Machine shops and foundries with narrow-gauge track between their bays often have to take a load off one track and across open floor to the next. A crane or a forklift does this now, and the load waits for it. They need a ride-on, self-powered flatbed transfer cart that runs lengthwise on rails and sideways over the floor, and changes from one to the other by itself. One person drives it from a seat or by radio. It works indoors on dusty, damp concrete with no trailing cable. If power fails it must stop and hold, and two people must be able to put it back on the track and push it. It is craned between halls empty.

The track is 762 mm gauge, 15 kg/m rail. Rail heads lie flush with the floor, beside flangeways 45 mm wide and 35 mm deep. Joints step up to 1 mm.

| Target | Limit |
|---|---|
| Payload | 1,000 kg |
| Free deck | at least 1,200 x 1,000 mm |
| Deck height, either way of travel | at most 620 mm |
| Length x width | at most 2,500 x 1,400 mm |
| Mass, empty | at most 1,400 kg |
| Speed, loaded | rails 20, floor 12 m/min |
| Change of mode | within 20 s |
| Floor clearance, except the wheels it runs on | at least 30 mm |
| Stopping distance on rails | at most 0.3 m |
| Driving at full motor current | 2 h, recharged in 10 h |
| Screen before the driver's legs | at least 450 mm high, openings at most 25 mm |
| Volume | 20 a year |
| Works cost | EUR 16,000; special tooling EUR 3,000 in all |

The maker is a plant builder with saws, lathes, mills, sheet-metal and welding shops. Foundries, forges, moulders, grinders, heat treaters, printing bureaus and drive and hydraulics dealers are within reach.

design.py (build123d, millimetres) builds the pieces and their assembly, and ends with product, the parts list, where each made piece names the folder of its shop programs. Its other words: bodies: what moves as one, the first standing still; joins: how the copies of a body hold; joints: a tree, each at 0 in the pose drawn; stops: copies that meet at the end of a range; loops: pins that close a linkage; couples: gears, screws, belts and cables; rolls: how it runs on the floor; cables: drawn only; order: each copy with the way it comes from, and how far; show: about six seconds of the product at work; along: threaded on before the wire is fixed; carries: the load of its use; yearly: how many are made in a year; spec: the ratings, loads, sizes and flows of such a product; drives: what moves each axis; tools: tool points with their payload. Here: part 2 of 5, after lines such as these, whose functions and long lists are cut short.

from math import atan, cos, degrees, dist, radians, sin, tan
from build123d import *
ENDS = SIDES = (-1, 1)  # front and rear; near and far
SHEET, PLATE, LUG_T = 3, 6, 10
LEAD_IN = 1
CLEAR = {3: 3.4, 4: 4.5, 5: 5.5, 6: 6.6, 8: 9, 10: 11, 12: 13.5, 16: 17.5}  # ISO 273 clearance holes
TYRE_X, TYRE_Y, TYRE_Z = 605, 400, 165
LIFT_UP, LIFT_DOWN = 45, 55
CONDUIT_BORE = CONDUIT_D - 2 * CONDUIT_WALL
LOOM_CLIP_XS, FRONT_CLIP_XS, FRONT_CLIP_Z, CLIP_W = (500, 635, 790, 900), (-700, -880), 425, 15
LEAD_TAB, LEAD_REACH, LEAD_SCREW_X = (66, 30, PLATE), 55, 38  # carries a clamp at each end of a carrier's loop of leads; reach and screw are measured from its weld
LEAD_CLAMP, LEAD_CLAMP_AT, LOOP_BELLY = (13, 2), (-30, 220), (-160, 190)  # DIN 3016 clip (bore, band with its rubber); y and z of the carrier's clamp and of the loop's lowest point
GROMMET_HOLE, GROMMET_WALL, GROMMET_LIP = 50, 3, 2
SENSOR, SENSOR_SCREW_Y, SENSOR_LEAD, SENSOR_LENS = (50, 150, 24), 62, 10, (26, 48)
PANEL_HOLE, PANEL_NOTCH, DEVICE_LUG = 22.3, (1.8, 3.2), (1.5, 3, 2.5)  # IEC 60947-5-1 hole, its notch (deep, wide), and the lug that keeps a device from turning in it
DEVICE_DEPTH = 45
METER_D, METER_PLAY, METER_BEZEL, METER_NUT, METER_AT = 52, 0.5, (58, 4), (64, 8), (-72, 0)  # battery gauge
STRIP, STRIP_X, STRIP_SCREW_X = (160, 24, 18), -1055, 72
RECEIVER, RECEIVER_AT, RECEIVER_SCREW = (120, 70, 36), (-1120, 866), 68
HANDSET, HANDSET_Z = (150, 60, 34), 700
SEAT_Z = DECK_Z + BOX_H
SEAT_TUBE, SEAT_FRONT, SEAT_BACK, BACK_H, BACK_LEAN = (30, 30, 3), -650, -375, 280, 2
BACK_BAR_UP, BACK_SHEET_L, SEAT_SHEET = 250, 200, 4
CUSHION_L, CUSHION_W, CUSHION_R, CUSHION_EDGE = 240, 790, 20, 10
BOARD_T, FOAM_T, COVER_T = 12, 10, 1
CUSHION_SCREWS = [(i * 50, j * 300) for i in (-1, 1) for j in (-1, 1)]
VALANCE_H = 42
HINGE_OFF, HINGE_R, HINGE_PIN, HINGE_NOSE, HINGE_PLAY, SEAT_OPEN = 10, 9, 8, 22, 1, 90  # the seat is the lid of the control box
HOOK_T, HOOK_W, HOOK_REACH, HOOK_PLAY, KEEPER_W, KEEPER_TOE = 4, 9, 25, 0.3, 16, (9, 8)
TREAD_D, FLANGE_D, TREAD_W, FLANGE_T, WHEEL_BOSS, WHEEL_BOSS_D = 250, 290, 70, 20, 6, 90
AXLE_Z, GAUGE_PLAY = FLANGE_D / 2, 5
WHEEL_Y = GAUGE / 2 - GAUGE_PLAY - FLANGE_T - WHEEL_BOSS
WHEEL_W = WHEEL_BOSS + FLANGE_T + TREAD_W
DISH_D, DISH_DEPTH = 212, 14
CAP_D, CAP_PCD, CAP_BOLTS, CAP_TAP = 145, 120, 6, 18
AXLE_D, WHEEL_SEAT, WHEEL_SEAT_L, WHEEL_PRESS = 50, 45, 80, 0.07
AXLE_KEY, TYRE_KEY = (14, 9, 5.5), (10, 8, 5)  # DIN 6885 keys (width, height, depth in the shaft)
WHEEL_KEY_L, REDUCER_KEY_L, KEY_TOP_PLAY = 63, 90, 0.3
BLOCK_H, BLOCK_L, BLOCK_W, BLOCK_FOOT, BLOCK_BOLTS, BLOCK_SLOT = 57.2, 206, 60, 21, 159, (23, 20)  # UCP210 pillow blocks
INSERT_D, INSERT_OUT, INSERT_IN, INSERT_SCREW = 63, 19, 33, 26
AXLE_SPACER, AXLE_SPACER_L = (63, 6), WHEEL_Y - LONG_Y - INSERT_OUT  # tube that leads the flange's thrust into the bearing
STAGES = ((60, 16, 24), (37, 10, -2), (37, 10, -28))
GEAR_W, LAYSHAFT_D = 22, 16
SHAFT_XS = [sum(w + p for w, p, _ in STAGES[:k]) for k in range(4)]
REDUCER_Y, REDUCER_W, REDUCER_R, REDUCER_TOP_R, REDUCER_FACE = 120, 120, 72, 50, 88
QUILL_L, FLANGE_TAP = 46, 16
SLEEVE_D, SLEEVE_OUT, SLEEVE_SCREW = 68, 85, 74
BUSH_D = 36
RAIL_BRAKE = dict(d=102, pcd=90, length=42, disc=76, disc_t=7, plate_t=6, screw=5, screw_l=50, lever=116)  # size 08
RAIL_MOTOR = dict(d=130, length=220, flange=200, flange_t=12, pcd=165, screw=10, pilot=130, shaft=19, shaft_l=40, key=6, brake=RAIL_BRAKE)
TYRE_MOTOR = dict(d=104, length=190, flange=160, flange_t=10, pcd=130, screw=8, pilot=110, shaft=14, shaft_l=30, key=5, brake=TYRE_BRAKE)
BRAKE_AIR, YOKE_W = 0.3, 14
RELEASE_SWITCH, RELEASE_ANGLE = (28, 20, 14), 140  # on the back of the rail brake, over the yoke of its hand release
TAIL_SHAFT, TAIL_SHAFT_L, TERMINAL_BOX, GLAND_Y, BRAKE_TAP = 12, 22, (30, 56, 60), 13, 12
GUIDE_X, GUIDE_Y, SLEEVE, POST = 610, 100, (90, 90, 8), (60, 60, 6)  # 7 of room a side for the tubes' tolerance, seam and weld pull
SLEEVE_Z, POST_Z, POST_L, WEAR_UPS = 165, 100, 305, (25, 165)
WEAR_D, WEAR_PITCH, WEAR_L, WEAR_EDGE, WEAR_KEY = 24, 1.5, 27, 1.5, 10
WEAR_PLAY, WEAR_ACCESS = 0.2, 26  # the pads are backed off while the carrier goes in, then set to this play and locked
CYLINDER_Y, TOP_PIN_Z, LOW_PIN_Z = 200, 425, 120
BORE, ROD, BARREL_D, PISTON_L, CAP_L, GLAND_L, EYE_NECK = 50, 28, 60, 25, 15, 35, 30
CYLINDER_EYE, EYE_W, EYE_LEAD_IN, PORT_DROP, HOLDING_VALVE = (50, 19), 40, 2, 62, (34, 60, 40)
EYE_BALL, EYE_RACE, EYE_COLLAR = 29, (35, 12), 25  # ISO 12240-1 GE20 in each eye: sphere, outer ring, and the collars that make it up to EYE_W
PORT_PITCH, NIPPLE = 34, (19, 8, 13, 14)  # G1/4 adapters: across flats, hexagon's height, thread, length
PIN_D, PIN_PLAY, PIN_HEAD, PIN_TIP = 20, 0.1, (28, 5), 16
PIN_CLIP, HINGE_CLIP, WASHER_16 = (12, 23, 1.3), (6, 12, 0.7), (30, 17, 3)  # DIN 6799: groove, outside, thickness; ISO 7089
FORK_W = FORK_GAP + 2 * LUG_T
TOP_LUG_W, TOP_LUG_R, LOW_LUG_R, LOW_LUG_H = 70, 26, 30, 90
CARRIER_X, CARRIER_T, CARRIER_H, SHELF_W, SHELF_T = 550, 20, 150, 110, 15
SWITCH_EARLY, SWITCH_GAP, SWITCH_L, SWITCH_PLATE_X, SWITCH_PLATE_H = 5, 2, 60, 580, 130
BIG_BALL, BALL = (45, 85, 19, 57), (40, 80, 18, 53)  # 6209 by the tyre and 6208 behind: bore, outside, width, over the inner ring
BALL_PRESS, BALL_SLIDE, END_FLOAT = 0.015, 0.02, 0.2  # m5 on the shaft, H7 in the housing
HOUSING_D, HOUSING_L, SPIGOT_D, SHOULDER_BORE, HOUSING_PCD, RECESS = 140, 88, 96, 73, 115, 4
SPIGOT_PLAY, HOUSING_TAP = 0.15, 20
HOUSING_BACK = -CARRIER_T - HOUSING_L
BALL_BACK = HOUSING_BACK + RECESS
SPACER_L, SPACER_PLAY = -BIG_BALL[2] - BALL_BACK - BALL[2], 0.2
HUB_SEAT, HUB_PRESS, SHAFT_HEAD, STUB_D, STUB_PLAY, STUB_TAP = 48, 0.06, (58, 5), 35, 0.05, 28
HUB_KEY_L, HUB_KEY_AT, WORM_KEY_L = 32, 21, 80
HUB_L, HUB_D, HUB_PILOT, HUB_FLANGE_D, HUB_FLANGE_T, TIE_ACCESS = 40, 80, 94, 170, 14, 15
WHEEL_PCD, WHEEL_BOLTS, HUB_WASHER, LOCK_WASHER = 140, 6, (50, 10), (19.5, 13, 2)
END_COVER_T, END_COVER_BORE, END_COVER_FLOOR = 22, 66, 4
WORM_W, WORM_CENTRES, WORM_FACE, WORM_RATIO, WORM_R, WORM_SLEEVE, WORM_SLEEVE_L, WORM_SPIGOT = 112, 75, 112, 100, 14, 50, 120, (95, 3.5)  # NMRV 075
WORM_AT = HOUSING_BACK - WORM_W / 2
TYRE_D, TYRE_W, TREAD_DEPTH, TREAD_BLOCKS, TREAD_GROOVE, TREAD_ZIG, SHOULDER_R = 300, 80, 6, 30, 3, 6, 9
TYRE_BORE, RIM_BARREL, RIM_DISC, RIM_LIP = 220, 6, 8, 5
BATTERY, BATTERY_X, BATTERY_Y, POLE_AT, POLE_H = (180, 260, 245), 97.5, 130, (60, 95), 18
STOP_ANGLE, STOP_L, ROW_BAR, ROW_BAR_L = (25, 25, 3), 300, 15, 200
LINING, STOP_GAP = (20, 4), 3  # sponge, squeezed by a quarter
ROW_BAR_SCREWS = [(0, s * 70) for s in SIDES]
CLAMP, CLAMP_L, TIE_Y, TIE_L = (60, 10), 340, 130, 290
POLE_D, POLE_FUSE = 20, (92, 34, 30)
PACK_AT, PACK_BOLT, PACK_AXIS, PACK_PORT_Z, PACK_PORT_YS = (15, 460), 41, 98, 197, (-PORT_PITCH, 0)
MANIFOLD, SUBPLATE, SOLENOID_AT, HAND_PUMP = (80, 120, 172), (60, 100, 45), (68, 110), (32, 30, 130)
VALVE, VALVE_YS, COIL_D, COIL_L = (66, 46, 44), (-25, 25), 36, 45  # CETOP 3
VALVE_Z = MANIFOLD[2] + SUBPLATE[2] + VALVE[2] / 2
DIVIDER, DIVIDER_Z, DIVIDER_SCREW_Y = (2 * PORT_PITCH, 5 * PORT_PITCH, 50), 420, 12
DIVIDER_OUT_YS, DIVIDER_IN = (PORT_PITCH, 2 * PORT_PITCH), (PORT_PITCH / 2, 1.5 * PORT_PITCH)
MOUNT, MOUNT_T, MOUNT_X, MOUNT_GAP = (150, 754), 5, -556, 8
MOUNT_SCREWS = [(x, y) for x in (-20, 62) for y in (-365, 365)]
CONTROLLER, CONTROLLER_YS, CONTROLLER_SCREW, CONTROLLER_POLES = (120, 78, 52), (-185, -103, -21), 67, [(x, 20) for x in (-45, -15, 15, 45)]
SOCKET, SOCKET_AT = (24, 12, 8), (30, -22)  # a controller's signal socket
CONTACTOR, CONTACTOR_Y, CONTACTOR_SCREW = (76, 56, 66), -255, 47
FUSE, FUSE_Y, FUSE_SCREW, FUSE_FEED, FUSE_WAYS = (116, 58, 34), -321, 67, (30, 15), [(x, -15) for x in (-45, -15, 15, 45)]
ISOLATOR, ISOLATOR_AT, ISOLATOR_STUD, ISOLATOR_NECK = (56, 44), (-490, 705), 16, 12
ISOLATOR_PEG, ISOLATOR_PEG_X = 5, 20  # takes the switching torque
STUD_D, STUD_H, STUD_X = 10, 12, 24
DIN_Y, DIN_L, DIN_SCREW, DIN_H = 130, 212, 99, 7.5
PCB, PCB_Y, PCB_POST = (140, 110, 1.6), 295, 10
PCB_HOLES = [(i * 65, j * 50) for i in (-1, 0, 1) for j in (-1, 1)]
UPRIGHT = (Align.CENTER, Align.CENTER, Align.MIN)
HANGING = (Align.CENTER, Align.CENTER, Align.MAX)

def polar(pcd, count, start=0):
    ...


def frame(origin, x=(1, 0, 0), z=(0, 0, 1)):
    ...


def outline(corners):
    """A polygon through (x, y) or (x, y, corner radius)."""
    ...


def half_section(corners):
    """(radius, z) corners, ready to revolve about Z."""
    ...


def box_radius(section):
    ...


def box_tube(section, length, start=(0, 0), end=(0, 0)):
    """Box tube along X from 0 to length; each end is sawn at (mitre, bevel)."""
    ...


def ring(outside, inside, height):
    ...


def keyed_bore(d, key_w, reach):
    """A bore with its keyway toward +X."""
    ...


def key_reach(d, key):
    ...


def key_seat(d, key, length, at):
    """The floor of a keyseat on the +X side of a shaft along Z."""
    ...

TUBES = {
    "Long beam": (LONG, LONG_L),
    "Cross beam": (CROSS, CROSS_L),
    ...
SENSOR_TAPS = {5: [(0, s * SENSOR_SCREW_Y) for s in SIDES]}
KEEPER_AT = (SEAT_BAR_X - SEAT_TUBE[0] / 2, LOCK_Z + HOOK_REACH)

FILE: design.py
def make_keeper():
    """Hangs under the seat pan. Its origin is the root of its toe."""
    top, (toe, low) = SEAT_Z + SEAT_TUBE[1] - SEAT_SHEET - KEEPER_AT[1], KEEPER_TOE
    with BuildPart() as part:
        with BuildSketch():
            add(outline([(0, top), (-KEEPER_W, top), (-KEEPER_W, -low, 6), (toe, -low, 2), (toe, 0, 1), (0, 0, 1)]))
        extrude(amount=PLATE)
    return part.part


def make_seat_lug():
    """Its nose meets the box when the seat stands open, past its balance."""
    with BuildPart() as part:
        with BuildSketch():
            add(outline([(HINGE_R, HINGE_OFF), (-HINGE_R, HINGE_OFF, 2), (-HINGE_NOSE, -3, 2), (-HINGE_NOSE, -HINGE_OFF, 1), (-12, -HINGE_OFF), (-10, -HINGE_R), (HINGE_R, -HINGE_R, HINGE_R)]))
            Circle(HINGE_PIN / 2, mode=Mode.SUBTRACT)
        extrude(amount=PLATE)
    return part.part


HINGE_GRIP, PIN_GRIP, CLIP_LAND = 2 * PLATE + 2 * HINGE_PLAY, FORK_W + 0.8 + WASHER_16[2], 4


def pin_side(d, grip, clip, tip_d=None):
    """Shank and tip of a pin whose head's underside is at z = 0."""
    r, end = (tip_d or d) / 2, grip + clip[2] + CLIP_LAND
    step = [(d / 2, grip - WASHER_16[2] - LEAD_IN), (d / 2 - LEAD_IN, grip - WASHER_16[2]), (r, grip - WASHER_16[2])] if tip_d else []
    return [(d / 2, 0), *step, (r, end - LEAD_IN), (r - LEAD_IN, end)]


# Each pin: head, side, where its groove starts, clip
HINGE_PIN_FORM = ((12, 3), pin_side(HINGE_PIN - PIN_PLAY, HINGE_GRIP, HINGE_CLIP), HINGE_GRIP, HINGE_CLIP)
CLEVIS_PIN_FORM = (PIN_HEAD, pin_side(PIN_D - PIN_PLAY, PIN_GRIP, PIN_CLIP, PIN_TIP), PIN_GRIP, PIN_CLIP)
GROOVE_PLAY, HEAD_EDGE = 0.05, 0.5


def headed_pin(head, side, grip, clip):
    r, high = head[0] / 2, head[1]
    with BuildPart() as part:
        revolve(half_section([(0, -high), (r - HEAD_EDGE, -high), (r, HEAD_EDGE - high), (r, 0), *side, (0, side[-1][1])]))
        with Locations((0, 0, grip)):
            add(ring(2 * r, clip[0], clip[2] + GROOVE_PLAY), mode=Mode.SUBTRACT)
    return part.part


def make_hinge_pin():
    return headed_pin(*HINGE_PIN_FORM)


def pad_outline(inset):
    with BuildSketch() as sketch:
        RectangleRounded(CUSHION_L - 2 * inset, CUSHION_W - 2 * inset, CUSHION_R - inset)
    return sketch.sketch


PILOT_D = 3


def make_cushion_board():
    with BuildPart() as part:
        extrude(pad_outline(COVER_T), amount=BOARD_T)
        with Locations(*CUSHION_SCREWS):
            Hole(PILOT_D / 2)
    return part.part


def make_cushion_foam():
    with BuildPart() as part:
        extrude(pad_outline(COVER_T), amount=FOAM_T)
    return part.part


def cushion_shape(inset):
    with BuildPart() as part:
        extrude(pad_outline(inset), amount=BOARD_T + FOAM_T + COVER_T - inset)
        fillet(part.edges().group_by(Axis.Z)[-1], CUSHION_EDGE - inset)
    return part.part


def make_cushion_cover():
    with BuildPart() as part:
        add(cushion_shape(0))
        add(cushion_shape(COVER_T), mode=Mode.SUBTRACT)
    return part.part


def make_valance():
    """The seat's leathercloth, carried down over the front tube."""
    with BuildPart() as part:
        with BuildSketch():
            RectangleRounded(CUSHION_W - 2 * CUSHION_R, VALANCE_H, 3)
        extrude(amount=COVER_T)
    return part.part


def make_tube_plug():
    w, _, wall = SEAT_TUBE
    with BuildPart() as part:
        with BuildSketch():
            RectangleRounded(w, w, box_radius(SEAT_TUBE))
        extrude(amount=4)
        chamfer(part.edges().group_by(Axis.Z)[-1], 1.5)
        with BuildSketch():
            RectangleRounded(w - 2 * wall, w - 2 * wall, box_radius(SEAT_TUBE) - wall)
            Rectangle(w - 4 * wall, w - 4 * wall, mode=Mode.SUBTRACT)
        extrude(amount=-12)
    return part.part


# ---- Wheelsets ----
FLANGE_FACE, DISH_Z = WHEEL_BOSS + FLANGE_T, WHEEL_W - DISH_DEPTH
WHEEL_BACK = [(WHEEL_SEAT / 2 + LEAD_IN, 0), (WHEEL_BOSS_D / 2, 0), (WHEEL_BOSS_D / 2 + WHEEL_BOSS, WHEEL_BOSS), (FLANGE_D / 2, WHEEL_BOSS, 6)]
WHEEL_TREAD = [(FLANGE_D / 2, FLANGE_FACE - 5, 6), (TREAD_D / 2, FLANGE_FACE, 6), (TREAD_D / 2, WHEEL_W - 4), (TREAD_D / 2 - 4, WHEEL_W)]
WHEEL_DISH = [(DISH_D / 2, WHEEL_W), (DISH_D / 2 - DISH_DEPTH, DISH_Z), (WHEEL_SEAT / 2 + LEAD_IN, DISH_Z), (WHEEL_SEAT / 2, DISH_Z - LEAD_IN), (WHEEL_SEAT / 2, LEAD_IN)]
CAP_HOLES = polar(CAP_PCD, CAP_BOLTS, 30)


def make_rail_wheel():
    with BuildPart() as part:
        revolve(half_section(WHEEL_BACK + WHEEL_TREAD + WHEEL_DISH))
        extrude(keyed_bore(WHEEL_SEAT - 2, AXLE_KEY[0], key_reach(WHEEL_SEAT, AXLE_KEY)), amount=WHEEL_W, mode=Mode.SUBTRACT)
        with Locations(*[(x, y, DISH_Z) for x, y in CAP_HOLES]):
            Cylinder(4, CAP_TAP, align=HANGING, mode=Mode.SUBTRACT)
            Cylinder(3.4, CAP_TAP + 4, align=HANGING, mode=Mode.SUBTRACT)
    return part.part


def make_wheel_cap():
    with BuildPart() as part:
        with BuildSketch():
            Circle(CAP_D / 2)
            with Locations(*CAP_HOLES):
                Circle(CLEAR[8] / 2, mode=Mode.SUBTRACT)
        extrude(amount=PLATE)
    return part.part


AXLE_END, SEAT_R = WHEEL_Y + WHEEL_SEAT_L, (WHEEL_SEAT + WHEEL_PRESS) / 2
AXLE_HALF = [(AXLE_D / 2, WHEEL_Y - 0.5), (AXLE_D / 2 - 0.5, WHEEL_Y), (SEAT_R, WHEEL_Y), (SEAT_R, AXLE_END - 3), (SEAT_R - LEAD_IN, AXLE_END), (0, AXLE_END)]
WHEEL_KEYS = [(WHEEL_SEAT, AXLE_KEY, WHEEL_KEY_L, s * (WHEEL_Y + WHEEL_SEAT_L / 2)) for s in SIDES]
DRIVE_AXLE_KEYS = [*WHEEL_KEYS, (AXLE_D, AXLE_KEY, REDUCER_KEY_L, REDUCER_Y)]


def axle(keys):
    with BuildPart() as part:
        revolve(half_section([(r, -z) for r, z in AXLE_HALF[::-1]] + AXLE_HALF))
        for key in keys:
            extrude(key_seat(*key), amount=AXLE_KEY[1], mode=Mode.SUBTRACT)
    return part.part


def make_idle_axle():
    return axle(WHEEL_KEYS)


def make_drive_axle():
    return axle(DRIVE_AXLE_KEYS)


def make_axle_spacer():
    d, wall = AXLE_SPACER
    return ring(d, d - 2 * wall, AXLE_SPACER_L)


def make_key(key, length):
    with BuildPart() as part:
        with BuildSketch():
            SlotOverall(length, key[0])
        extrude(amount=key[1])
    return part.part


def make_pillow_block():
    """The axle runs along Z and the foot lies toward +X."""
    with BuildPart() as part:
        with BuildSketch():
            Circle(BLOCK_H - 1)
            add(outline([(0, -BLOCK_H + 3), (BLOCK_H, -BLOCK_H - 8), (BLOCK_H, BLOCK_H + 8), (0, BLOCK_H - 3)]))
        extrude(amount=INSERT_OUT - 1, both=True)
        with BuildSketch(Plane.YZ.offset(BLOCK_H)):
            RectangleRounded(BLOCK_L, BLOCK_W, 14)
            with GridLocations(BLOCK_BOLTS, 0, 2, 1):
                SlotOverall(*BLOCK_SLOT, mode=Mode.SUBTRACT)
        extrude(amount=-BLOCK_FOOT)
        Cylinder(INSERT_D / 2 + 0.05, 2 * BLOCK_W, mode=Mode.SUBTRACT)
    return part.part


def make_block_insert():
    with BuildPart() as part:
        revolve(half_section([(AXLE_D / 2, -INSERT_OUT), (INSERT_D / 2, -INSERT_OUT), (INSERT_D / 2, INSERT_IN), (AXLE_D / 2, INSERT_IN)]))
        with Locations(Plane.YZ * Pos(0, INSERT_SCREW)):
            Cylinder(4, INSERT_D, align=HANGING, mode=Mode.SUBTRACT)
    return part.part


def input_flange(motor):
    with BuildPart() as part:
        with BuildSketch():
            Circle(motor["flange"] / 2)
            with Locations(*polar(motor["pcd"], 4, 45)):
                Circle(motor["screw"] / 2, mode=Mode.SUBTRACT)
        extrude(amount=-FLANGE_TAP)
        Cylinder(40, 2 * FLANGE_TAP + 4, align=HANGING)
        Cylinder(motor["pilot"] / 2, 4, align=HANGING, mode=Mode.SUBTRACT)
    return part.part


EAR_X = TOP_PIN_Z - AXLE_Z
RAIL_INPUT = frame((SHAFT_XS[3], 0, -REDUCER_FACE), z=(0, 0, -1))
WORM_INPUT = frame((-WORM_FACE, WORM_CENTRES, 0), (0, 0, 1), (-1, 0, 0))
INPUT_D = {19: 32, 14: 26}  # over the hollow input, by motor shaft


def case_outline(inset):
    with BuildSketch() as sketch:
        r, top = REDUCER_R - inset, REDUCER_TOP_R - inset
        add(outline([(-r, -r, r - 1), (-r, r, r - 1), (SHAFT_XS[1], r, 60), (SHAFT_XS[3] + top, top, top - 10), (SHAFT_XS[3] + top, -top, top - 10), (SHAFT_XS[1], -r, 60)]))
    return sketch.sketch


def make_reducer_case():
    with BuildPart() as part:
        extrude(case_outline(0), amount=REDUCER_W / 2, both=True)
        chamfer(part.edges().filter_by(Plane.XY), 4)
        with Locations(RAIL_INPUT):
            add(input_flange(RAIL_MOTOR))
        with BuildSketch():  # torque ear
            with Locations(((SHAFT_XS[3] + EAR_X) / 2, 0)):
                SlotCenterToCenter(EAR_X - SHAFT_XS[3], BUSH_D + 14)
            with Locations((EAR_X, 0)):
                Circle(BUSH_D / 2, mode=Mode.SUBTRACT)
        extrude(amount=EYE_W / 2 - 2, both=True)
        extrude(case_outline(8), amount=REDUCER_W / 2 - 16, both=True, mode=Mode.SUBTRACT)
        Cylinder(SLEEVE_D / 2 + 0.05, REDUCER_W, mode=Mode.SUBTRACT)
        with Locations(*[(x, 0) for x in SHAFT_XS[1:]]):
            Cylinder(LAYSHAFT_D / 2 + 0.05, REDUCER_W - 12, mode=Mode.SUBTRACT)
        with Locations(RAIL_INPUT):
            Cylinder(INPUT_D[RAIL_MOTOR["shaft"]] / 2 + 0.05, QUILL_L + 0.2, align=HANGING, mode=Mode.SUBTRACT)
        with Locations(*[(x, 0, REDUCER_W / 2) for x in (-52, 200)]):  # drain plug and breather
            Cylinder(7, 8, align=UPRIGHT)
    return part.part


def make_reducer_output():
    wheel, _, at = STAGES[0]
    with BuildPart() as part:
        with Locations((0, 0, -REDUCER_W / 2)):
            Cylinder(SLEEVE_D / 2, REDUCER_W / 2 + SLEEVE_OUT, align=UPRIGHT)
        with Locations((0, 0, at)):
            Cylinder(wheel - 0.2, GEAR_W)
        extrude(keyed_bore(AXLE_D, AXLE_KEY[0], key_reach(AXLE_D, AXLE_KEY)), amount=SLEEVE_OUT, both=True, mode=Mode.SUBTRACT)
        with Locations(Plane.YZ * Pos(0, SLEEVE_SCREW)):
            Cylinder(4, SLEEVE_D, align=HANGING, mode=Mode.SUBTRACT)
    return part.part


def make_layshaft(stage):
    with BuildPart() as part:
        Cylinder(LAYSHAFT_D / 2, REDUCER_W - 12.4)
        with Locations((0, 0, STAGES[stage][2])):
            Cylinder(STAGES[stage][1] - 0.2, GEAR_W)
        with Locations((0, 0, STAGES[stage + 1][2])):
            Cylinder(STAGES[stage + 1][0] - 0.2, GEAR_W)
    return part.part


def input_bore(motor):
    return keyed_bore(motor["shaft"], motor["key"], motor["shaft"] / 2 + 2.8)


def make_reducer_input():
    """The first pinion, on a quill for the motor's shaft. The flange's face is at z = 0."""
    with BuildPart() as part:
        with Locations((0, 0, -5)):
            Cylinder(INPUT_D[RAIL_MOTOR["shaft"]] / 2, QUILL_L - 5, align=HANGING)
            Cylinder(LAYSHAFT_D / 2, REDUCER_FACE + REDUCER_W / 2 - 11.2, align=HANGING)
        with Locations((0, 0, -REDUCER_FACE - STAGES[2][2])):
            Cylinder(STAGES[2][1] - 0.2, GEAR_W)
        extrude(input_bore(RAIL_MOTOR), amount=-RAIL_MOTOR["shaft_l"], mode=Mode.SUBTRACT)
    return part.part


def make_torque_bush():
    return ring(BUSH_D, PIN_D, EYE_W)


# ---- Motors and brakes. The flange's face is at z = 0 and the shaft points to -Z ----
def brake_holes(brake):
    return polar(brake["pcd"], 3, 60)


def make_stator(motor):
    d, length = motor["d"], motor["length"]
    with BuildPart() as part:
        with BuildSketch():
            Circle(motor["flange"] / 2)
            with Locations(*polar(motor["pcd"], 4, 45)):
                Circle(CLEAR[motor["screw"]] / 2, mode=Mode.SUBTRACT)
        extrude(amount=motor["flange_t"])
        Cylinder(motor["pilot"] / 2 - 0.02, 3, align=HANGING)
        Cylinder(d / 2, length, align=UPRIGHT)
        with Locations((d / 2 - 6, 0, length / 2)):
            Box(TERMINAL_BOX[0] + 6, *TERMINAL_BOX[1:], align=(Align.MIN, Align.CENTER, Align.CENTER))
        with Locations(*[(d / 2 + TERMINAL_BOX[0] / 2, s * GLAND_Y, (length + TERMINAL_BOX[2]) / 2) for s in SIDES]):  # glands
            Cylinder(10, 12, align=UPRIGHT)
        with Locations((0, 0, length / 2)):
            Cylinder(d / 3 + 0.5, length - 40, mode=Mode.SUBTRACT)
        Cylinder(motor["shaft"] / 2 + 3.05, 2 * length, mode=Mode.SUBTRACT)
        with Locations(*[(x, y, length) for x, y in brake_holes(motor["brake"])]):
            Cylinder(motor["brake"]["screw"] / 2, BRAKE_TAP, align=HANGING, mode=Mode.SUBTRACT)
    return part.part


def make_rotor(motor):
    d, length, shaft = motor["d"], motor["length"], motor["shaft"] / 2
    with BuildPart() as part:
        revolve(half_section([(0, -motor["shaft_l"]), (shaft - 0.5, -motor["shaft_l"]), (shaft, 0.5 - motor["shaft_l"]), (shaft, 0), (shaft + 3, 0), (shaft + 3, 20.2), (d / 3, 20.2), (d / 3, length - 60), (d / 5, length - 60), (d / 5, length - 20.2),
                              (shaft + 3, length - 20.2), (shaft + 3, length), (TAIL_SHAFT / 2, length), (TAIL_SHAFT / 2, length + TAIL_SHAFT_L), (0, length + TAIL_SHAFT_L)]))
        with Locations((0, 0, -6)):
            Box(shaft + 2.5, motor["key"], motor["shaft_l"] - 9, align=(Align.MIN, Align.CENTER, Align.MAX))
        with Locations((0, 0, length + 2)):
            Box(TAIL_SHAFT / 2 + 1.5, 4, TAIL_SHAFT_L - 6, align=(Align.MIN, Align.CENTER, Align.MIN))
    return part.part


def make_brake_coil(brake):
    """Coil housing on three distance sleeves; its springs push the pressure plate onto the disc. The release lever is drawn as one with it"""
    r, gap = brake["d"] / 2, brake["disc_t"] + brake["plate_t"] + BRAKE_AIR
    middle = (gap + brake["length"]) / 2
    with BuildPart() as part:
        with BuildSketch(Plane.XY.offset(middle)):  # yoke
            Circle(r + 5)
            Circle(r + 2, mode=Mode.SUBTRACT)
            with Locations((8, 0)):
                Rectangle(2 * r, 4 * r, align=(Align.MIN, Align.CENTER), mode=Mode.SUBTRACT)
        extrude(amount=YOKE_W / 2, both=True)
        with Locations((0, 0, middle)):
            Cylinder(4, 2 * r + 12, rotation=(90, 0, 0))
        with Locations(frame((-brake["lever"], 0, middle), (0, 1, 0), (1, 0, 0))):
            Cylinder(4, brake["lever"] - r - 3, align=UPRIGHT)
            Cylinder(9, 20, align=UPRIGHT)
        revolve(half_section([(0, gap), (r, gap), (r, brake["length"]), (0, brake["length"])]))
        Hole(16)
        with Locations(*brake_holes(brake)):
            Cylinder(4.5, gap, align=UPRIGHT)
            Hole(CLEAR[brake["screw"]] / 2)
    return part.part


RELEASE_R = RAIL_BRAKE["d"] / 2 + 3.5
RELEASE_AT = Rot(0, 0, RELEASE_ANGLE) * Pos(RELEASE_R, 0, RAIL_BRAKE["length"])


def make_release_switch():
    """Its plunger stands on the yoke, which pushes it in when the brake is released by hand."""
    length, width, height = RELEASE_SWITCH
    yoke = (RAIL_BRAKE["length"] - RAIL_BRAKE["disc_t"] - RAIL_BRAKE["plate_t"] - BRAKE_AIR - YOKE_W) / 2
    with BuildPart() as part:
        with BuildSketch():
            with Locations((6 - length / 2, 0)):
                RectangleRounded(length, width, 3)
        extrude(amount=height)
        Cylinder(2, yoke, align=HANGING)
    return part.part


def make_brake_plate(brake):
    with BuildPart() as part:
        add(ring(brake["d"], 36, brake["plate_t"]))
        with Locations(*brake_holes(brake)):
            Hole(4.6)
    return part.part


def make_brake_disc(brake):
    r, t = brake["disc"] / 2, brake["disc_t"]
    with BuildPart() as part:
        revolve(half_section([(0, 0), (14, 0), (14, 0.1), (r, 0.1), (r, t - 0.1), (14, t - 0.1), (14, TAIL_SHAFT_L - 2), (0, TAIL_SHAFT_L - 2)]))
        extrude(keyed_bore(TAIL_SHAFT, 4, TAIL_SHAFT / 2 + 1.8), amount=TAIL_SHAFT_L, mode=Mode.SUBTRACT)
    return part.part


# ---- Carriers and lift ----
FIX_HOLES, TIE_HOLES = polar(HOUSING_PCD, 4), polar(HOUSING_PCD, 4, 45)
KEY_HOLES = [(s * GUIDE_Y, SLEEVE_Z + WEAR_UPS[0] - TYRE_Z) for s in SIDES]  # the way to the lower inboard wear pads


def make_carrier_plate():
    with BuildPart() as part:
        with BuildSketch():
            SlotCenterToCenter(2 * TYRE_Y, CARRIER_H)
            with GridLocations(2 * TYRE_Y, 0, 2, 1):
                Circle(SPIGOT_D / 2, mode=Mode.SUBTRACT)
                with Locations(*FIX_HOLES):
                    Circle(CLEAR[10] / 2, mode=Mode.SUBTRACT)
                with Locations(*TIE_HOLES):
                    Circle(CLEAR[8] / 2, mode=Mode.SUBTRACT)
            with Locations(*KEY_HOLES):
                Circle(WEAR_ACCESS / 2, mode=Mode.SUBTRACT)
        extrude(amount=CARRIER_T)
    return part.part


def make_carrier_shelf():
    half = CYLINDER_Y - FORK_W / 2
    with BuildPart() as part:
        with BuildSketch():
            add(outline([(0, -half), (SHELF_W, -half, 10), (SHELF_W, half, 10), (0, half)]))
            with Locations(*[(GUIDE_X - CARRIER_X, s * GUIDE_Y) for s in SIDES]):
                Circle(8, mode=Mode.SUBTRACT)  # drains
        extrude(amount=SHELF_T)
    return part.part


def make_low_lug():
    back = CARRIER_X - TYRE_X
    with BuildPart() as part:
        with BuildSketch():
            add(outline([(back, -LOW_LUG_R), (LOW_LUG_R, -LOW_LUG_R, 20), (LOW_LUG_R, LOW_LUG_R - 10, 20), (back + 12, LOW_LUG_H - LOW_LUG_R), (back, LOW_LUG_H - LOW_LUG_R)]))
            Circle(PIN_D / 2, mode=Mode.SUBTRACT)
        extrude(amount=LUG_T)
    return part.part


def make_guide_post():
    return box_tube(*TUBES["Guide post"])


WEAR_PROFILE = [(WEAR_D / 2 - WEAR_EDGE, 0), (WEAR_D / 2, WEAR_EDGE), (WEAR_D / 2, WEAR_L - WEAR_EDGE), (WEAR_D / 2 - WEAR_EDGE, WEAR_L)]


def make_wear_pad():
    """A bronze screw, alike at both ends, whose tip bears on the post. Its hexagon takes the key and holds grease."""
    with BuildPart() as part:
        revolve(half_section([(0, 0), *WEAR_PROFILE, (0, WEAR_L)]))
        extrude(hexagon(WEAR_KEY), amount=WEAR_L, mode=Mode.SUBTRACT)
    return part.part


def make_clevis_pin():
    return headed_pin(*CLEVIS_PIN_FORM)


def make_e_clip(groove, outside, t):
    """Open toward +X."""
    with BuildPart() as part:
        add(ring(outside, groove, t))
        Box(outside, 0.85 * groove, t, align=(Align.MIN, Align.CENTER, Align.MIN), mode=Mode.SUBTRACT)
    return part.part


CHAMBER_TOP = -EYE_NECK - CAP_L
CHAMBER_LOW = CHAMBER_TOP - LIFT_UP - LIFT_DOWN - PISTON_L


PORT_FACE = BORE / 2 + 1 + HOLDING_VALVE[0]


def nipple():
    flats, high, d, length = NIPPLE
    with BuildPart() as part:
        extrude(hexagon(flats), amount=high)
        Cylinder(d / 2, length, align=UPRIGHT)
    return part.part


def cylinder_eye(plane):
    """A spherical eye about the plane's normal. Its outer ring is drawn as one with it"""
    (across, width), (race_d, race_w) = CYLINDER_EYE, EYE_RACE
    with BuildPart() as part:
        with Locations(plane):
            Cylinder(across / 2, width)
        chamfer(part.edges().filter_by(GeomType.CIRCLE), EYE_LEAD_IN)
        with Locations(plane):
            Sphere(EYE_BALL / 2 + 0.02, mode=Mode.SUBTRACT)
        with Locations(plane.offset(race_w / 2), (-plane).offset(race_w / 2)):
            Cylinder(race_d / 2, width, align=UPRIGHT, mode=Mode.SUBTRACT)
    return part.part


def make_eye_ball():
    """With its two collars it fills the fork, and leaves the cylinder 6 degrees of tilt every way."""
    with BuildPart() as part:
        Cylinder(EYE_COLLAR / 2, EYE_W)
        chamfer(part.edges().filter_by(GeomType.CIRCLE), LEAD_IN)
        Sphere(EYE_BALL / 2)
        Hole(PIN_D / 2)
    return part.part


EYE_STEM = EYE_RACE[0] / 2 + 2


def make_cylinder_barrel():
    """Hangs from its eye, which lies along X. The load-holding valves sit on the barrel, with both ports toward -X; a steel pipe feeds the rod side."""
    low = CHAMBER_LOW - GLAND_L
    with BuildPart() as part:
        revolve(half_section([(0, -EYE_NECK), (BARREL_D / 2 - 3, -EYE_NECK), (BARREL_D / 2, -EYE_NECK - 3), (BARREL_D / 2, low + 2), (BARREL_D / 2 - 2, low), (ROD / 2 + 0.05, low), (ROD / 2 + 0.05, CHAMBER_LOW), (BORE / 2, CHAMBER_LOW), (BORE / 2, CHAMBER_TOP), (0, CHAMBER_TOP)]))
        with Locations((0, 0, -EYE_STEM)):
            Box(CYLINDER_EYE[1], 40, EYE_NECK - EYE_STEM, align=HANGING)
        add(cylinder_eye(Plane.YZ))
        with Locations((-PORT_FACE, 0, -PORT_DROP)):
            Box(*HOLDING_VALVE, align=(Align.MIN, Align.CENTER, Align.CENTER))
        with Locations(*[frame((-PORT_FACE, s * PORT_PITCH / 2, -PORT_DROP), (0, 1, 0), (-1, 0, 0)) for s in SIDES]):
            add(nipple())
        with Locations((-BARREL_D / 2 - 3, 0, -PORT_DROP)):
            Cylinder(5, -CHAMBER_LOW - PORT_DROP + 8, align=HANGING)
    return part.part


def make_cylinder_rod():
    """Stands on its eye, which lies along Y."""
    top = TOP_PIN_Z + CHAMBER_TOP - LIFT_UP - LOW_PIN_Z
    with BuildPart() as part:
        revolve(half_section([(0, EYE_STEM), (ROD / 2, EYE_STEM), (ROD / 2, top - PISTON_L), (BORE / 2 - 0.05, top - PISTON_L), (BORE / 2 - 0.05, top), (0, top)]))
        add(cylinder_eye(Plane.XZ))
    return part.part


def make_lift_switch():
    with BuildPart() as part:
        Cylinder(6, SWITCH_L - 10, align=UPRIGHT)
        Cylinder(5, SWITCH_L, align=UPRIGHT)
    return part.part


# ---- Tyre hubs. Z points outward from the carrier's outer face ----
BIG_SEAT_R, BALL_SEAT_R = ((ball[1] + BALL_SLIDE) / 2 for ball in (BIG_BALL, BALL))
BIG_JOURNAL_R, JOURNAL_R = ((ball[0] + BALL_PRESS) / 2 for ball in (BIG_BALL, BALL))
SPIGOT_R, RECESS_R, PILOT_R = (SPIGOT_D - SPIGOT_PLAY) / 2, WORM_SPIGOT[0] / 2, (WORM_SPIGOT[0] - STUB_PLAY) / 2
BALL_FRONT, SEAT_EDGE = BALL_BACK + BALL[2], 0.5
HOUSING_BODY = [(HOUSING_D / 2 - LEAD_IN, HOUSING_BACK), (HOUSING_D / 2, HOUSING_BACK + LEAD_IN), (HOUSING_D / 2, -CARRIER_T - LEAD_IN)]
HOUSING_SPIGOT = [(HOUSING_D / 2 - LEAD_IN, -CARRIER_T), (SPIGOT_R, -CARRIER_T), (SPIGOT_R, -LEAD_IN), (SPIGOT_R - LEAD_IN, 0)]
HOUSING_FRONT = [(BIG_SEAT_R + LEAD_IN, 0), (BIG_SEAT_R, -LEAD_IN), (BIG_SEAT_R, -BIG_BALL[2]), (SHOULDER_BORE / 2, -BIG_BALL[2])]
HOUSING_REAR = [(SHOULDER_BORE / 2, BALL_FRONT + END_FLOAT), (BALL_SEAT_R, BALL_FRONT + END_FLOAT), (BALL_SEAT_R, BALL_BACK + LEAD_IN), (BALL_SEAT_R + LEAD_IN, BALL_BACK),
                (RECESS_R, BALL_BACK), (RECESS_R, HOUSING_BACK + SEAT_EDGE), (RECESS_R + SEAT_EDGE, HOUSING_BACK)]

def make_hub_housing():
    """Each bearing slides in from its own end against the shoulder; the recess at the back takes the reducer's spigot."""
    with BuildPart() as part:
        revolve(half_section(HOUSING_BODY + HOUSING_SPIGOT + HOUSING_FRONT + HOUSING_REAR))
        with Locations(*[(x, y, -CARRIER_T) for x, y in FIX_HOLES]):
            Cylinder(5, HOUSING_TAP, align=HANGING, mode=Mode.SUBTRACT)
            Cylinder(4.25, HOUSING_TAP + 5, align=HANGING, mode=Mode.SUBTRACT)
        with Locations(*TIE_HOLES):
            Hole(CLEAR[8] / 2)
    return part.part


STUB_R, WAIST_R, HUB_SEAT_R, HEAD_R = (STUB_D - STUB_PLAY) / 2, (BIG_BALL[0] - SPACER_PLAY) / 2, (HUB_SEAT + HUB_PRESS) / 2, SHAFT_HEAD[0] / 2
WORM_BACK = WORM_AT - WORM_SLEEVE_L / 2
# Each step stops short of the face that clamps it
IDLE_END, DRIVE_END, WAIST_BACK, WAIST_FRONT, HUB_STEP, SHAFT_TOP = BALL_BACK + 1, WORM_BACK + 3, BALL_FRONT + 2, -BIG_BALL[2] - 1, 1, HUB_L + SHAFT_HEAD[1]
IDLE_PROFILE = [(JOURNAL_R - LEAD_IN, IDLE_END), (JOURNAL_R, IDLE_END + 2 * LEAD_IN), (JOURNAL_R, WAIST_BACK), (WAIST_R - LEAD_IN, WAIST_BACK), (WAIST_R, WAIST_BACK + LEAD_IN),
                (WAIST_R, WAIST_FRONT - LEAD_IN), (BIG_JOURNAL_R, WAIST_FRONT), (BIG_JOURNAL_R, HUB_STEP), (HUB_SEAT_R - LEAD_IN, HUB_STEP), (HUB_SEAT_R, HUB_STEP + 2 * LEAD_IN),
                (HUB_SEAT_R, HUB_L), (HEAD_R, HUB_L), (HEAD_R, SHAFT_TOP - LEAD_IN), (HEAD_R - LEAD_IN, SHAFT_TOP)]
DRIVE_PROFILE = [(STUB_R - LEAD_IN, DRIVE_END), (STUB_R, DRIVE_END + LEAD_IN), (STUB_R, IDLE_END), *IDLE_PROFILE]
GROUND_SEATS = [(JOURNAL_R, IDLE_END, WAIST_BACK), (BIG_JOURNAL_R, WAIST_FRONT - LEAD_IN, HUB_STEP), (HUB_SEAT_R, HUB_STEP, HUB_L)]
HUB_KEY, WORM_KEY = (HUB_SEAT, AXLE_KEY, HUB_KEY_L, HUB_KEY_AT), (STUB_D, TYRE_KEY, WORM_KEY_L, WORM_AT)


def tyre_shaft(profile, keys):
    """The hub is pressed on against its head; a bolt in the other end draws bearings and spacer up to the hub."""
    end = profile[0][1]
    with BuildPart() as part:
        revolve(half_section([(0, end), *profile, (0, SHAFT_TOP)]))
        with Locations((0, 0, end)):
            Cylinder(6, STUB_TAP, align=UPRIGHT, mode=Mode.SUBTRACT)
            Cylinder(5.1, STUB_TAP + 6, align=UPRIGHT, mode=Mode.SUBTRACT)
        for key in keys:
            extrude(key_seat(*key), amount=key[1][1], mode=Mode.SUBTRACT)
    return part.part


def make_idle_shaft():
    return tyre_shaft(IDLE_PROFILE, [HUB_KEY])


def make_drive_shaft():
    return tyre_shaft(DRIVE_PROFILE, [HUB_KEY, WORM_KEY])


SPACER_D, SPACER_BORE = BALL[3], BIG_BALL[0] + SPACER_PLAY


def make_bearing_spacer():
    return ring(SPACER_D, SPACER_BORE, SPACER_L)


HUB_FACE = HUB_L - RIM_DISC
HUB_BACK = [(BIG_BALL[3] / 2, 0), (BIG_BALL[3] / 2, 2), (HUB_D / 2, 6), (HUB_D / 2, HUB_FACE - HUB_FLANGE_T, 3), (HUB_FLANGE_D / 2 - LEAD_IN, HUB_FACE - HUB_FLANGE_T), (HUB_FLANGE_D / 2, HUB_FACE - HUB_FLANGE_T + LEAD_IN)]
HUB_FRONT = [(HUB_FLANGE_D / 2, HUB_FACE - LEAD_IN), (HUB_FLANGE_D / 2 - LEAD_IN, HUB_FACE), (HUB_PILOT / 2, HUB_FACE), (HUB_PILOT / 2, HUB_L - LEAD_IN), (HUB_PILOT / 2 - LEAD_IN, HUB_L)]
HUB_INSIDE = [(HUB_SEAT / 2 + LEAD_IN, HUB_L), (HUB_SEAT / 2, HUB_L - LEAD_IN), (HUB_SEAT / 2, SEAT_EDGE), (HUB_SEAT / 2 + SEAT_EDGE, 0)]
WHEEL_HOLES = polar(WHEEL_PCD, WHEEL_BOLTS, 30)


def make_tyre_hub():
    """The tie screws go in through its flange."""
    with BuildPart() as part:
        revolve(half_section(HUB_BACK + HUB_FRONT + HUB_INSIDE))
        extrude(keyed_bore(HUB_SEAT - 2, AXLE_KEY[0], key_reach(HUB_SEAT, AXLE_KEY)), amount=HUB_L, mode=Mode.SUBTRACT)
        with Locations(*WHEEL_HOLES):
            Hole(6)
        with Locations(*TIE_HOLES):
            Hole(TIE_ACCESS / 2)
    return part.part


def make_hub_washer():
    return ring(HUB_WASHER[0], CLEAR[12], HUB_WASHER[1])


END_COVER_OUTSIDE = [(HOUSING_D / 2 - LEAD_IN, -END_COVER_T), (HOUSING_D / 2, LEAD_IN - END_COVER_T), (HOUSING_D / 2, 0), (PILOT_R, 0), (PILOT_R, WORM_SPIGOT[1] - SEAT_EDGE), (PILOT_R - SEAT_EDGE, WORM_SPIGOT[1])]
END_COVER_INSIDE = [(END_COVER_BORE / 2, WORM_SPIGOT[1]), (END_COVER_BORE / 2, END_COVER_FLOOR - END_COVER_T)]


def make_end_cover():
    with BuildPart() as part:
        revolve(half_section([(0, -END_COVER_T), *END_COVER_OUTSIDE, *END_COVER_INSIDE, (0, END_COVER_FLOOR - END_COVER_T)]))
        with Locations(*TIE_HOLES):
            Hole(4)
    return part.part


def ball_row(ball, play=0):
    """The row of balls, as one ring in the raceways"""
    return Pos(0, 0, ball[2] / 2) * Torus(ball[3] / 2 + 2, ball[2] / 4 + play, mode=Mode.PRIVATE)


def make_inner_ring(ball):
    with BuildPart() as part:
        add(ring(ball[3], ball[0], ball[2]))
        add(ball_row(ball))
    return part.part


def make_outer_ring(ball):
    with BuildPart() as part:
        add(ring(ball[1], ball[3] + 0.1, ball[2]))
        add(ball_row(ball, 0.05), mode=Mode.SUBTRACT)
    return part.part


TYRE_SEAT = [(TYRE_BORE / 2 + out, s * (TYRE_W / 2 - back)) for s in SIDES for out, back in ((0, RIM_LIP), (RIM_LIP, RIM_LIP), (RIM_LIP, 0))[::s]]


def make_tyre():
    """Two rows of pointed blocks, with a zigzag groove between them."""
    r, half, gap = TYRE_D / 2, TYRE_W / 2, TREAD_GROOVE / 2
    step = r * radians(180 / TREAD_BLOCKS) - gap
    with BuildPart() as blocks:
        for s in SIDES:
            block = outline([(s * (gap - TREAD_ZIG), 0), (s * (gap + TREAD_ZIG), -step), (s * TYRE_W, -step), (s * TYRE_W, step), (s * (gap + TREAD_ZIG), step)])
            extrude(Rot(0, 0, (1 + s) * 90 / TREAD_BLOCKS) * frame((r - 2 * TREAD_DEPTH, 0, 0), (0, 0, 1), (1, 0, 0)) * block, amount=3 * TREAD_DEPTH)
        revolve(half_section([(r / 2, -half), (r, -half, SHOULDER_R), (r, half, SHOULDER_R), (r / 2, half)]), mode=Mode.INTERSECT)
    with BuildPart() as part:
        revolve(half_section([*TYRE_SEAT, (r - TREAD_DEPTH, half, 4), (r - TREAD_DEPTH, -half, 4)]))
        with PolarLocations(0, TREAD_BLOCKS):
            add(blocks.part)
    return part.part


def make_tyre_rim():
    """A dished wheel with a lip at each side of the rubber: its disc lies toward the carrier."""
    r, half, bore = TYRE_BORE / 2, TYRE_W / 2, HUB_PILOT / 2 + 0.1
    back = CARRIER_X + HUB_FACE - TYRE_X
    with BuildPart() as part:
        revolve(half_section([(bore, back), (r - RIM_BARREL, back, 4), (r - RIM_BARREL, -half), *TYRE_SEAT, (r - RIM_BARREL, half), (r - RIM_BARREL, back + RIM_DISC, 4), (bore, back + RIM_DISC)]))
        with Locations(*WHEEL_HOLES):
            Hole(CLEAR[12] / 2)
    return part.part


def make_worm_case():
    """Alike on both sides. The output runs along Z and the worm along X."""
    half = WORM_W / 2
    with BuildPart() as part:
        with BuildSketch():
            add(outline([(-86, -86, 24), (86, -86, 24), (86, WORM_CENTRES + 44, 16), (-86, WORM_CENTRES + 44, 16)]))
        extrude(amount=half - 6, both=True)
        Cylinder(HOUSING_D / 2, WORM_W)
        Cylinder(PILOT_R, WORM_W + 2 * WORM_SPIGOT[1])
        with Locations(WORM_INPUT):
            add(input_flange(TYRE_MOTOR))
            Cylinder(INPUT_D[TYRE_MOTOR["shaft"]] / 2 + 0.05, WORM_FACE + 76, align=HANGING, mode=Mode.SUBTRACT)
        with Locations((0, WORM_CENTRES, 0)):
            Cylinder(WORM_R + 4, 80.4, rotation=(0, 90, 0), mode=Mode.SUBTRACT)
        Cylinder(WORM_CENTRES - WORM_R + 4, 36, mode=Mode.SUBTRACT)
        Cylinder(WORM_SLEEVE / 2 + 0.05, WORM_W, mode=Mode.SUBTRACT)
        for side in (Plane.XY.offset(half), (-Plane.XY).offset(half)):
            with Locations(side):
                Cylinder(END_COVER_BORE / 2, WORM_SPIGOT[1], align=UPRIGHT, mode=Mode.SUBTRACT)
                with Locations(*TIE_HOLES):
                    Cylinder(4, 16, align=HANGING, mode=Mode.SUBTRACT)
    return part.part


def make_worm_wheel():
    with BuildPart() as part:
        Cylinder(WORM_SLEEVE / 2, WORM_SLEEVE_L)
        Cylinder(WORM_CENTRES - WORM_R - 0.4, 28)
        extrude(keyed_bore(STUB_D, TYRE_KEY[0], key_reach(STUB_D, TYRE_KEY)), amount=WORM_W, both=True, mode=Mode.SUBTRACT)
    return part.part


def make_worm():
    with BuildPart() as part:
        with Locations((0, 0, -5)):
            Cylinder(INPUT_D[TYRE_MOTOR["shaft"]] / 2, WORM_FACE + 70, align=HANGING)
        with Locations((0, 0, -WORM_FACE)):
            Cylinder(WORM_R, 80)
        extrude(input_bore(TYRE_MOTOR), amount=-TYRE_MOTOR["shaft_l"], mode=Mode.SUBTRACT)
    return part.part


# ---- Battery, hydraulics and controls ----
def make_battery():
    with BuildPart() as part:
        with BuildSketch():
            RectangleRounded(*BATTERY[:2], 8)
        extrude(amount=BATTERY[2])
        with Locations(*[(POLE_AT[0], s * POLE_AT[1], BATTERY[2]) for s in SIDES]):
            Cylinder(POLE_D / 2, POLE_H, align=UPRIGHT)
    return part.part


POLE_FUSE_MAIN, POLE_FUSE_CHARGE = (-POLE_D - STUD_H, 0, 10), (50, 0, POLE_FUSE[2] + STUD_H)


def make_main_fuse():
    """A covered fuse box that is clamped on the plus pole, with a stud for each of its two fuses."""
    with BuildPart() as part:
        with BuildSketch():
            with Locations((POLE_FUSE[0] / 2 - POLE_D, 0)):
                RectangleRounded(*POLE_FUSE[:2], 4)
        extrude(amount=POLE_FUSE[2])
        Cylinder(POLE_D / 2, POLE_H + 1, align=UPRIGHT, mode=Mode.SUBTRACT)
        with Locations(frame(POLE_FUSE_MAIN, (0, 1, 0), (-1, 0, 0)), Pos(POLE_FUSE_CHARGE)):
            Cylinder(STUD_D / 2, STUD_H, align=HANGING)
    return part.part


def make_isolator():
    """Its body lies inside the wall, whose outer face is at z = 0; its key stands outside."""
    r, back = ISOLATOR[0] / 2, -SHEET - ISOLATOR[1]
    with BuildPart() as part:
        revolve(half_section([(0, back), (r, back, 3), (r, -SHEET), (11, -SHEET), (11, ISOLATOR_NECK), (7, ISOLATOR_NECK), (7, 20), (0, 20)]))
        with Locations((0, 0, 20)):
            Box(20, 6, 26, align=UPRIGHT)
        with Locations((ISOLATOR_PEG_X, 0)):
            Cylinder(ISOLATOR_PEG / 2, SHEET, align=HANGING)
        with Locations(*[(e * ISOLATOR_STUD, 0, back) for e in ENDS]):
            Cylinder(STUD_D / 2, STUD_H, align=HANGING)
    return part.part


def make_battery_stop():
    w, h, wall = STOP_ANGLE
    with BuildPart() as part:
        extrude(Plane.YZ * outline([(0, 0), (w, 0), (w, wall), (wall, wall), (wall, h), (0, h)]), amount=STOP_L / 2, both=True)
    return part.part


def make_stop_lining():
    with BuildPart() as part:
        with Locations((0, 0, STOP_ANGLE[2])):
            Box(STOP_L, LINING[1], LINING[0], align=(Align.CENTER, Align.MAX, Align.MIN))
    return part.part


def make_row_bar():
    with BuildPart() as part:
        Box(ROW_BAR, ROW_BAR_L, ROW_BAR)
        with Locations(*ROW_BAR_SCREWS):
            Hole(3)
    return part.part


CLAMP_HOLES = [(CLAMP_L / 2 + s * TIE_Y, 0) for s in SIDES]


def make_battery_clamp():
    with BuildPart() as part:
        Box(CLAMP_L, *CLAMP, align=(Align.MIN, Align.CENTER, Align.CENTER))
        with Locations(*CLAMP_HOLES):
            Hole(CLEAR[10] / 2)
    return part.part


def make_pack_manifold():
    """Block with two equal pump sections and their relief valves; each feeds one end of the cart through a 4/3 valve of its own."""
    with BuildPart() as part:
        Box(*MANIFOLD, align=UPRIGHT)
        with Locations((0, 0, MANIFOLD[2])):
            Box(*SUBPLATE, align=UPRIGHT)
        with Locations(*[frame((e * SUBPLATE[0] / 2, y, PACK_PORT_Z), (0, 1, 0), (e, 0, 0)) for e in ENDS for y in PACK_PORT_YS]):
            add(nipple())
        with Locations(*[(0, y, VALVE_Z) for y in VALVE_YS]):
            Box(*VALVE)
            Cylinder(COIL_D / 2, VALVE[0] + 2 * COIL_L, rotation=(0, 90, 0))
        with Locations(frame((0, MANIFOLD[1] / 2, HAND_PUMP[2]), z=(0, 1, 0))):  # hand pump, with the socket for its lever
            Cylinder(HAND_PUMP[0] / 2, HAND_PUMP[1], align=UPRIGHT)
            with Locations((0, 0, HAND_PUMP[1])):
                Hole(8, HAND_PUMP[1] - 5)
        with Locations(*[(0, s * PACK_BOLT) for s in SIDES]):
            Cylinder(5, 20, align=UPRIGHT, mode=Mode.SUBTRACT)
    return part.part


def make_pack_motor():
    with BuildPart() as part:
        Cylinder(57, 155, align=UPRIGHT)
        fillet(part.edges().group_by(Axis.Z)[-1], 8)
        with Locations((0, *SOLENOID_AT)):
            Box(56, 34, 50)  # start solenoid
    return part.part


def make_pack_tank():
    with BuildPart() as part:
        revolve(half_section([(0, 0), (88, 0, 10), (88, 210, 16), (0, 210)]))
        with Locations((40, 80, 160)):
            Cylinder(16, 44, rotation=(90, 0, 0))  # filler and breather
    return part.part


def make_divider():
    """Stands out from the tray along Z."""
    depth, length, height = DIVIDER
    with BuildPart() as part:
        Box(length, height, depth, align=UPRIGHT)
        with Locations(*[Pos(s * y, 0, depth) for y in DIVIDER_OUT_YS for s in SIDES], *[Plane.YZ * Pos(0, z, length / 2) for z in DIVIDER_IN]):
            add(nipple())
        with GridLocations(2 * DIVIDER_SCREW_Y, 0, 2, 1):
            Hole(CLEAR[6] / 2)
    return part.part


FOOT_T = 4


def make_footed(size, screw_x, screw, studs=(), fins=0):
    """An electrical unit in a case with a foot at each end."""
    with BuildPart() as part:
        with BuildSketch():
            RectangleRounded(2 * (screw_x + screw + 2), size[1], 4)
            with GridLocations(2 * screw_x, 0, 2, 1):
                Circle(CLEAR[screw] / 2, mode=Mode.SUBTRACT)
        extrude(amount=FOOT_T)
        with BuildSketch():
            RectangleRounded(*size[:2], 4)
        extrude(amount=size[2])
        for x, y in studs:
            with Locations((x, y, size[2])):
                Cylinder(STUD_D / 2, STUD_H, align=UPRIGHT)
        if fins:
            with Locations((0, 0, size[2])), GridLocations(0, size[1] / (fins + 2), 1, fins):
                Box(size[0] - 80, 6, 12, align=HANGING, mode=Mode.SUBTRACT)
    return part.part


def make_controller():
    with BuildPart() as part:
        add(make_footed(CONTROLLER, CONTROLLER_SCREW, 5, CONTROLLER_POLES))
        with Locations((*SOCKET_AT, CONTROLLER[2])):
            Box(*SOCKET, align=UPRIGHT)
    return part.part


def make_receiver():
    with BuildPart() as part:
        add(make_footed(RECEIVER, RECEIVER_SCREW, 4))
        with Locations(Plane.YZ * Pos(-20, 24, RECEIVER[0] / 2)):
            Cylinder(5, 70, align=UPRIGHT)  # aerial
    return part.part


def make_handset():
    """Stop button, and keys for four ways of travel, road and rail."""
    length, width, height = HANDSET
    with BuildPart() as part:
        with BuildSketch():
            RectangleRounded(length, width, 14)
        extrude(amount=height)
        fillet(part.edges().group_by(Axis.Z)[-1], 5)
        with Locations((length / 2 - 26, 0, height)):
            Cylinder(14, 12, align=UPRIGHT)
        with Locations((-18, 0, height)), GridLocations(28, 24, 3, 2):
            Cylinder(8, 3, align=UPRIGHT)
    return part.part


def make_obstacle_sensor():
    length, width, height = SENSOR
    with BuildPart() as part:
        with BuildSketch():
            RectangleRounded(length, width, 5)
            with Locations(*SENSOR_TAPS[5]):
                Circle(CLEAR[5] / 2, mode=Mode.SUBTRACT)
        extrude(amount=FOOT_T)
        with BuildSketch(Plane.XZ):
            add(outline([(-length / 2, 0), (length / 2, 0), (length / 2, height, 6), (-length / 2, height, 6)]))
        extrude(amount=SENSOR_SCREW_Y - 10, both=True)
        with Locations((0, 0, height)), GridLocations(0, SENSOR_LENS[1], 1, 2):
            Hole(SENSOR_LENS[0] / 2, 2)
    return part.part


# Heads of the 22 mm panel devices, as (radius, height) from the panel upward
HEADS = {
    "Joystick": [(20, 0), (20, 6), (9, 26), (5, 28), (5, 48), (14, 54, 5), (14, 80, 10), (0, 80)],
    "Key switch": [(14.5, 0), (14.5, 10), (10, 12), (10, 22), (0, 22)],
    "Button": [(14.5, 0), (14.5, 9), (11.5, 9), (11.5, 13, 2), (0, 13)],
    "Stop button": [(14.5, 0), (14.5, 12), (10, 14), (10, 22), (20, 24), (20, 36, 8), (0, 36)],
    "Lamp": [(28, 0), (28, 10), (25, 10), (24, 36, 14), (0, 36)],
    "Mains inlet": [(16, 0), (16, 4), (14, 4), (14, 8), (16, 8), (16, 26, 3), (0, 26)],
}


def device_lug(r):
    out, width, deep = DEVICE_LUG
    return Box(r + out, width, deep, align=(Align.MIN, Align.CENTER, Align.MAX), mode=Mode.PRIVATE)


def make_battery_gauge():
    (across, high), r = METER_BEZEL, METER_D / 2
    with BuildPart() as part:
        revolve(half_section([(0, -DEVICE_DEPTH), (r - LEAD_IN, -DEVICE_DEPTH), (r, LEAD_IN - DEVICE_DEPTH), (r, 0), (across / 2, 0), (across / 2, high, 2), (r - 2, high), (r - 2, high - 1), (0, high - 1)]))
        add(device_lug(r))
        with Locations((0, 0, high - 1)), GridLocations(0, 3.6, 1, 10):  # bar display
            Box(10, 2.4, 0.5, align=HANGING, mode=Mode.SUBTRACT)
    return part.part


def make_gauge_nut():
    return ring(METER_NUT[0], METER_D, METER_NUT[1])


def make_device(head):
    with BuildPart() as part:
        revolve(half_section([(0, -DEVICE_DEPTH), (10, -DEVICE_DEPTH), (10, -14), (11, -14), (11, 0), *HEADS[head]]))
        add(device_lug(11))
        if head == "Key switch":
            with Locations((0, 0, HEADS[head][-1][1])):
                Box(22, 3, 24, align=UPRIGHT)
    return part.part


def make_terminal_strip():
    with BuildPart() as part:
        Box(*STRIP[:2], FOOT_T, align=UPRIGHT)
        Box(2 * STRIP_SCREW_X - 16, *STRIP[1:], align=UPRIGHT)
        with GridLocations(2 * STRIP_SCREW_X, 0, 2, 1):
            Hole(CLEAR[3] / 2)
    return part.part


UNIT_SCREWS = [(e * x, y) for x, y in (*[(CONTROLLER_SCREW, y) for y in CONTROLLER_YS], (CONTACTOR_SCREW, CONTACTOR_Y), (FUSE_SCREW, FUSE_Y)) for e in ENDS]
DIN_SCREWS = [(0, DIN_Y + s * DIN_SCREW) for s in SIDES]
MOUNT_TAPS = {5: UNIT_SCREWS, 4: DIN_SCREWS, 3: [(x, PCB_Y + y) for x, y in PCB_HOLES]}


def make_mounting_plate():
    with BuildPart() as part:
        with BuildSketch():
            RectangleRounded(*MOUNT, 5)
            with Locations(*MOUNT_SCREWS):
                Circle(CLEAR[6] / 2, mode=Mode.SUBTRACT)
            for d, places in MOUNT_TAPS.items():
                with Locations(*places):
                    Circle(d / 2, mode=Mode.SUBTRACT)
        extrude(amount=MOUNT_T)
    return part.part


def make_din_rail():
    """EN 60715, 35 x 7.5, along Y."""
    half = [(13.5, 0), (13.5, DIN_H - 1), (17.5, DIN_H - 1), (17.5, DIN_H), (12.5, DIN_H), (12.5, 1)]
    with BuildPart() as part:
        extrude(Plane.XZ * outline([*half, *[(-x, z) for x, z in half[::-1]]]), amount=DIN_L / 2, both=True)
        with GridLocations(0, 2 * DIN_SCREW, 1, 2):
            Hole(CLEAR[4] / 2)
    return part.part


def make_rail_unit(size):
    """A modular case whose foot hooks round the 35 mm rail."""
    length, width, height = size
    half = [(15, 4), (length / 2, 4), (length / 2, height - 18), (22.5, height - 18), (22.5, height)]
    with BuildPart() as part:
        extrude(Plane.XZ * outline([*half, *[(-x, z) for x, z in half[::-1]]]), amount=width / 2, both=True)
        with Locations((0, 0, DIN_H)):
            Box(35, width, 1, align=HANGING, mode=Mode.SUBTRACT)
            Box(34, width, DIN_H, align=HANGING, mode=Mode.SUBTRACT)
    return part.part


def make_output_board():
    with BuildPart() as part:
        with BuildSketch():
            Rectangle(*PCB[:2])
            with Locations(*PCB_HOLES):
                Circle(1.6, mode=Mode.SUBTRACT)
        extrude(amount=PCB[2])
    return part.part


def make_grommet(d, wall, closed=False):
    """closed: by a skin that seals round the cables pushed through it."""
    bore, hole, lip = d / 2 - GROMMET_WALL, d / 2, round(0.56 * d, 1)
    with BuildPart() as part:
        revolve(half_section([(bore, -GROMMET_LIP), (lip, -GROMMET_LIP), (lip, 0), (hole, 0), (hole, wall), (lip, wall), (lip, wall + GROMMET_LIP), (bore, wall + GROMMET_LIP)]))
        if closed:
            with Locations((0, 0, wall)):
                Cylinder(bore, GROMMET_LIP, align=UPRIGHT)
    return part.part


def make_conduit_bush():
    r = CONDUIT_BORE / 2
    with BuildPart() as part:
        revolve(half_section([(r - 2, -12), (r, -12), (r, 0), (r + 2, 0), (r + 2, 2), (r - 2, 2, 1.5)]))
    return part.part


def make_cable_clip(bore, reach):
    """A dipped steel band round cables that run along Z; its foot lies at x = reach. Drawn as a closed loop"""
    with BuildPart() as part:
        with BuildSketch():
            Circle(bore / 2 + 1)
            Rectangle(reach, 10, align=(Align.MIN, Align.CENTER))
            Circle(bore / 2, mode=Mode.SUBTRACT)
        extrude(amount=CLIP_W / 2, both=True)
    return part.part


LEAD_RISE = LEAD_CLAMP[0] / 2 + LEAD_CLAMP[1]


def make_lead_clamp():
    """Its screw draws the band tight round three leads that run along Y. The ends of the band lie on z = 0, toward -X. Drawn as a closed loop"""
    (bore, band), screw = LEAD_CLAMP, LEAD_SCREW_X - LEAD_REACH
    with BuildPart() as part:
        with BuildSketch(Plane.XZ):
            with Locations((0, LEAD_RISE)):
                Circle(bore / 2 + band)
            Rectangle(CLIP_W / 2 - screw, band, align=(Align.MAX, Align.MIN))
            with Locations((0, LEAD_RISE)):
                Circle(bore / 2 + 0.1, mode=Mode.SUBTRACT)
        extrude(amount=CLIP_W / 2, both=True)
        with Locations((screw, 0)):
            Hole(CLEAR[6] / 2)
    return part.part


# ---- Standard parts ----
HEX = {6: (10, 4, 5.2), 8: (13, 5.3, 6.8), 10: (16, 6.4, 8.4), 12: (18, 7.5, 6), 16: (24, 10, 14.8), 22: (27, 0, 5), 24: (36, 0, 12)}  # across flats, head, nut
CAP_HEAD = {4: 7, 5: 8.5, 6: 10, 8: 13, 10: 16}
PAN_HEAD = {3: (5.6, 2.4), 4: (8, 3.1), 4.2: (8, 3.1), 5: (9.5, 3.7)}
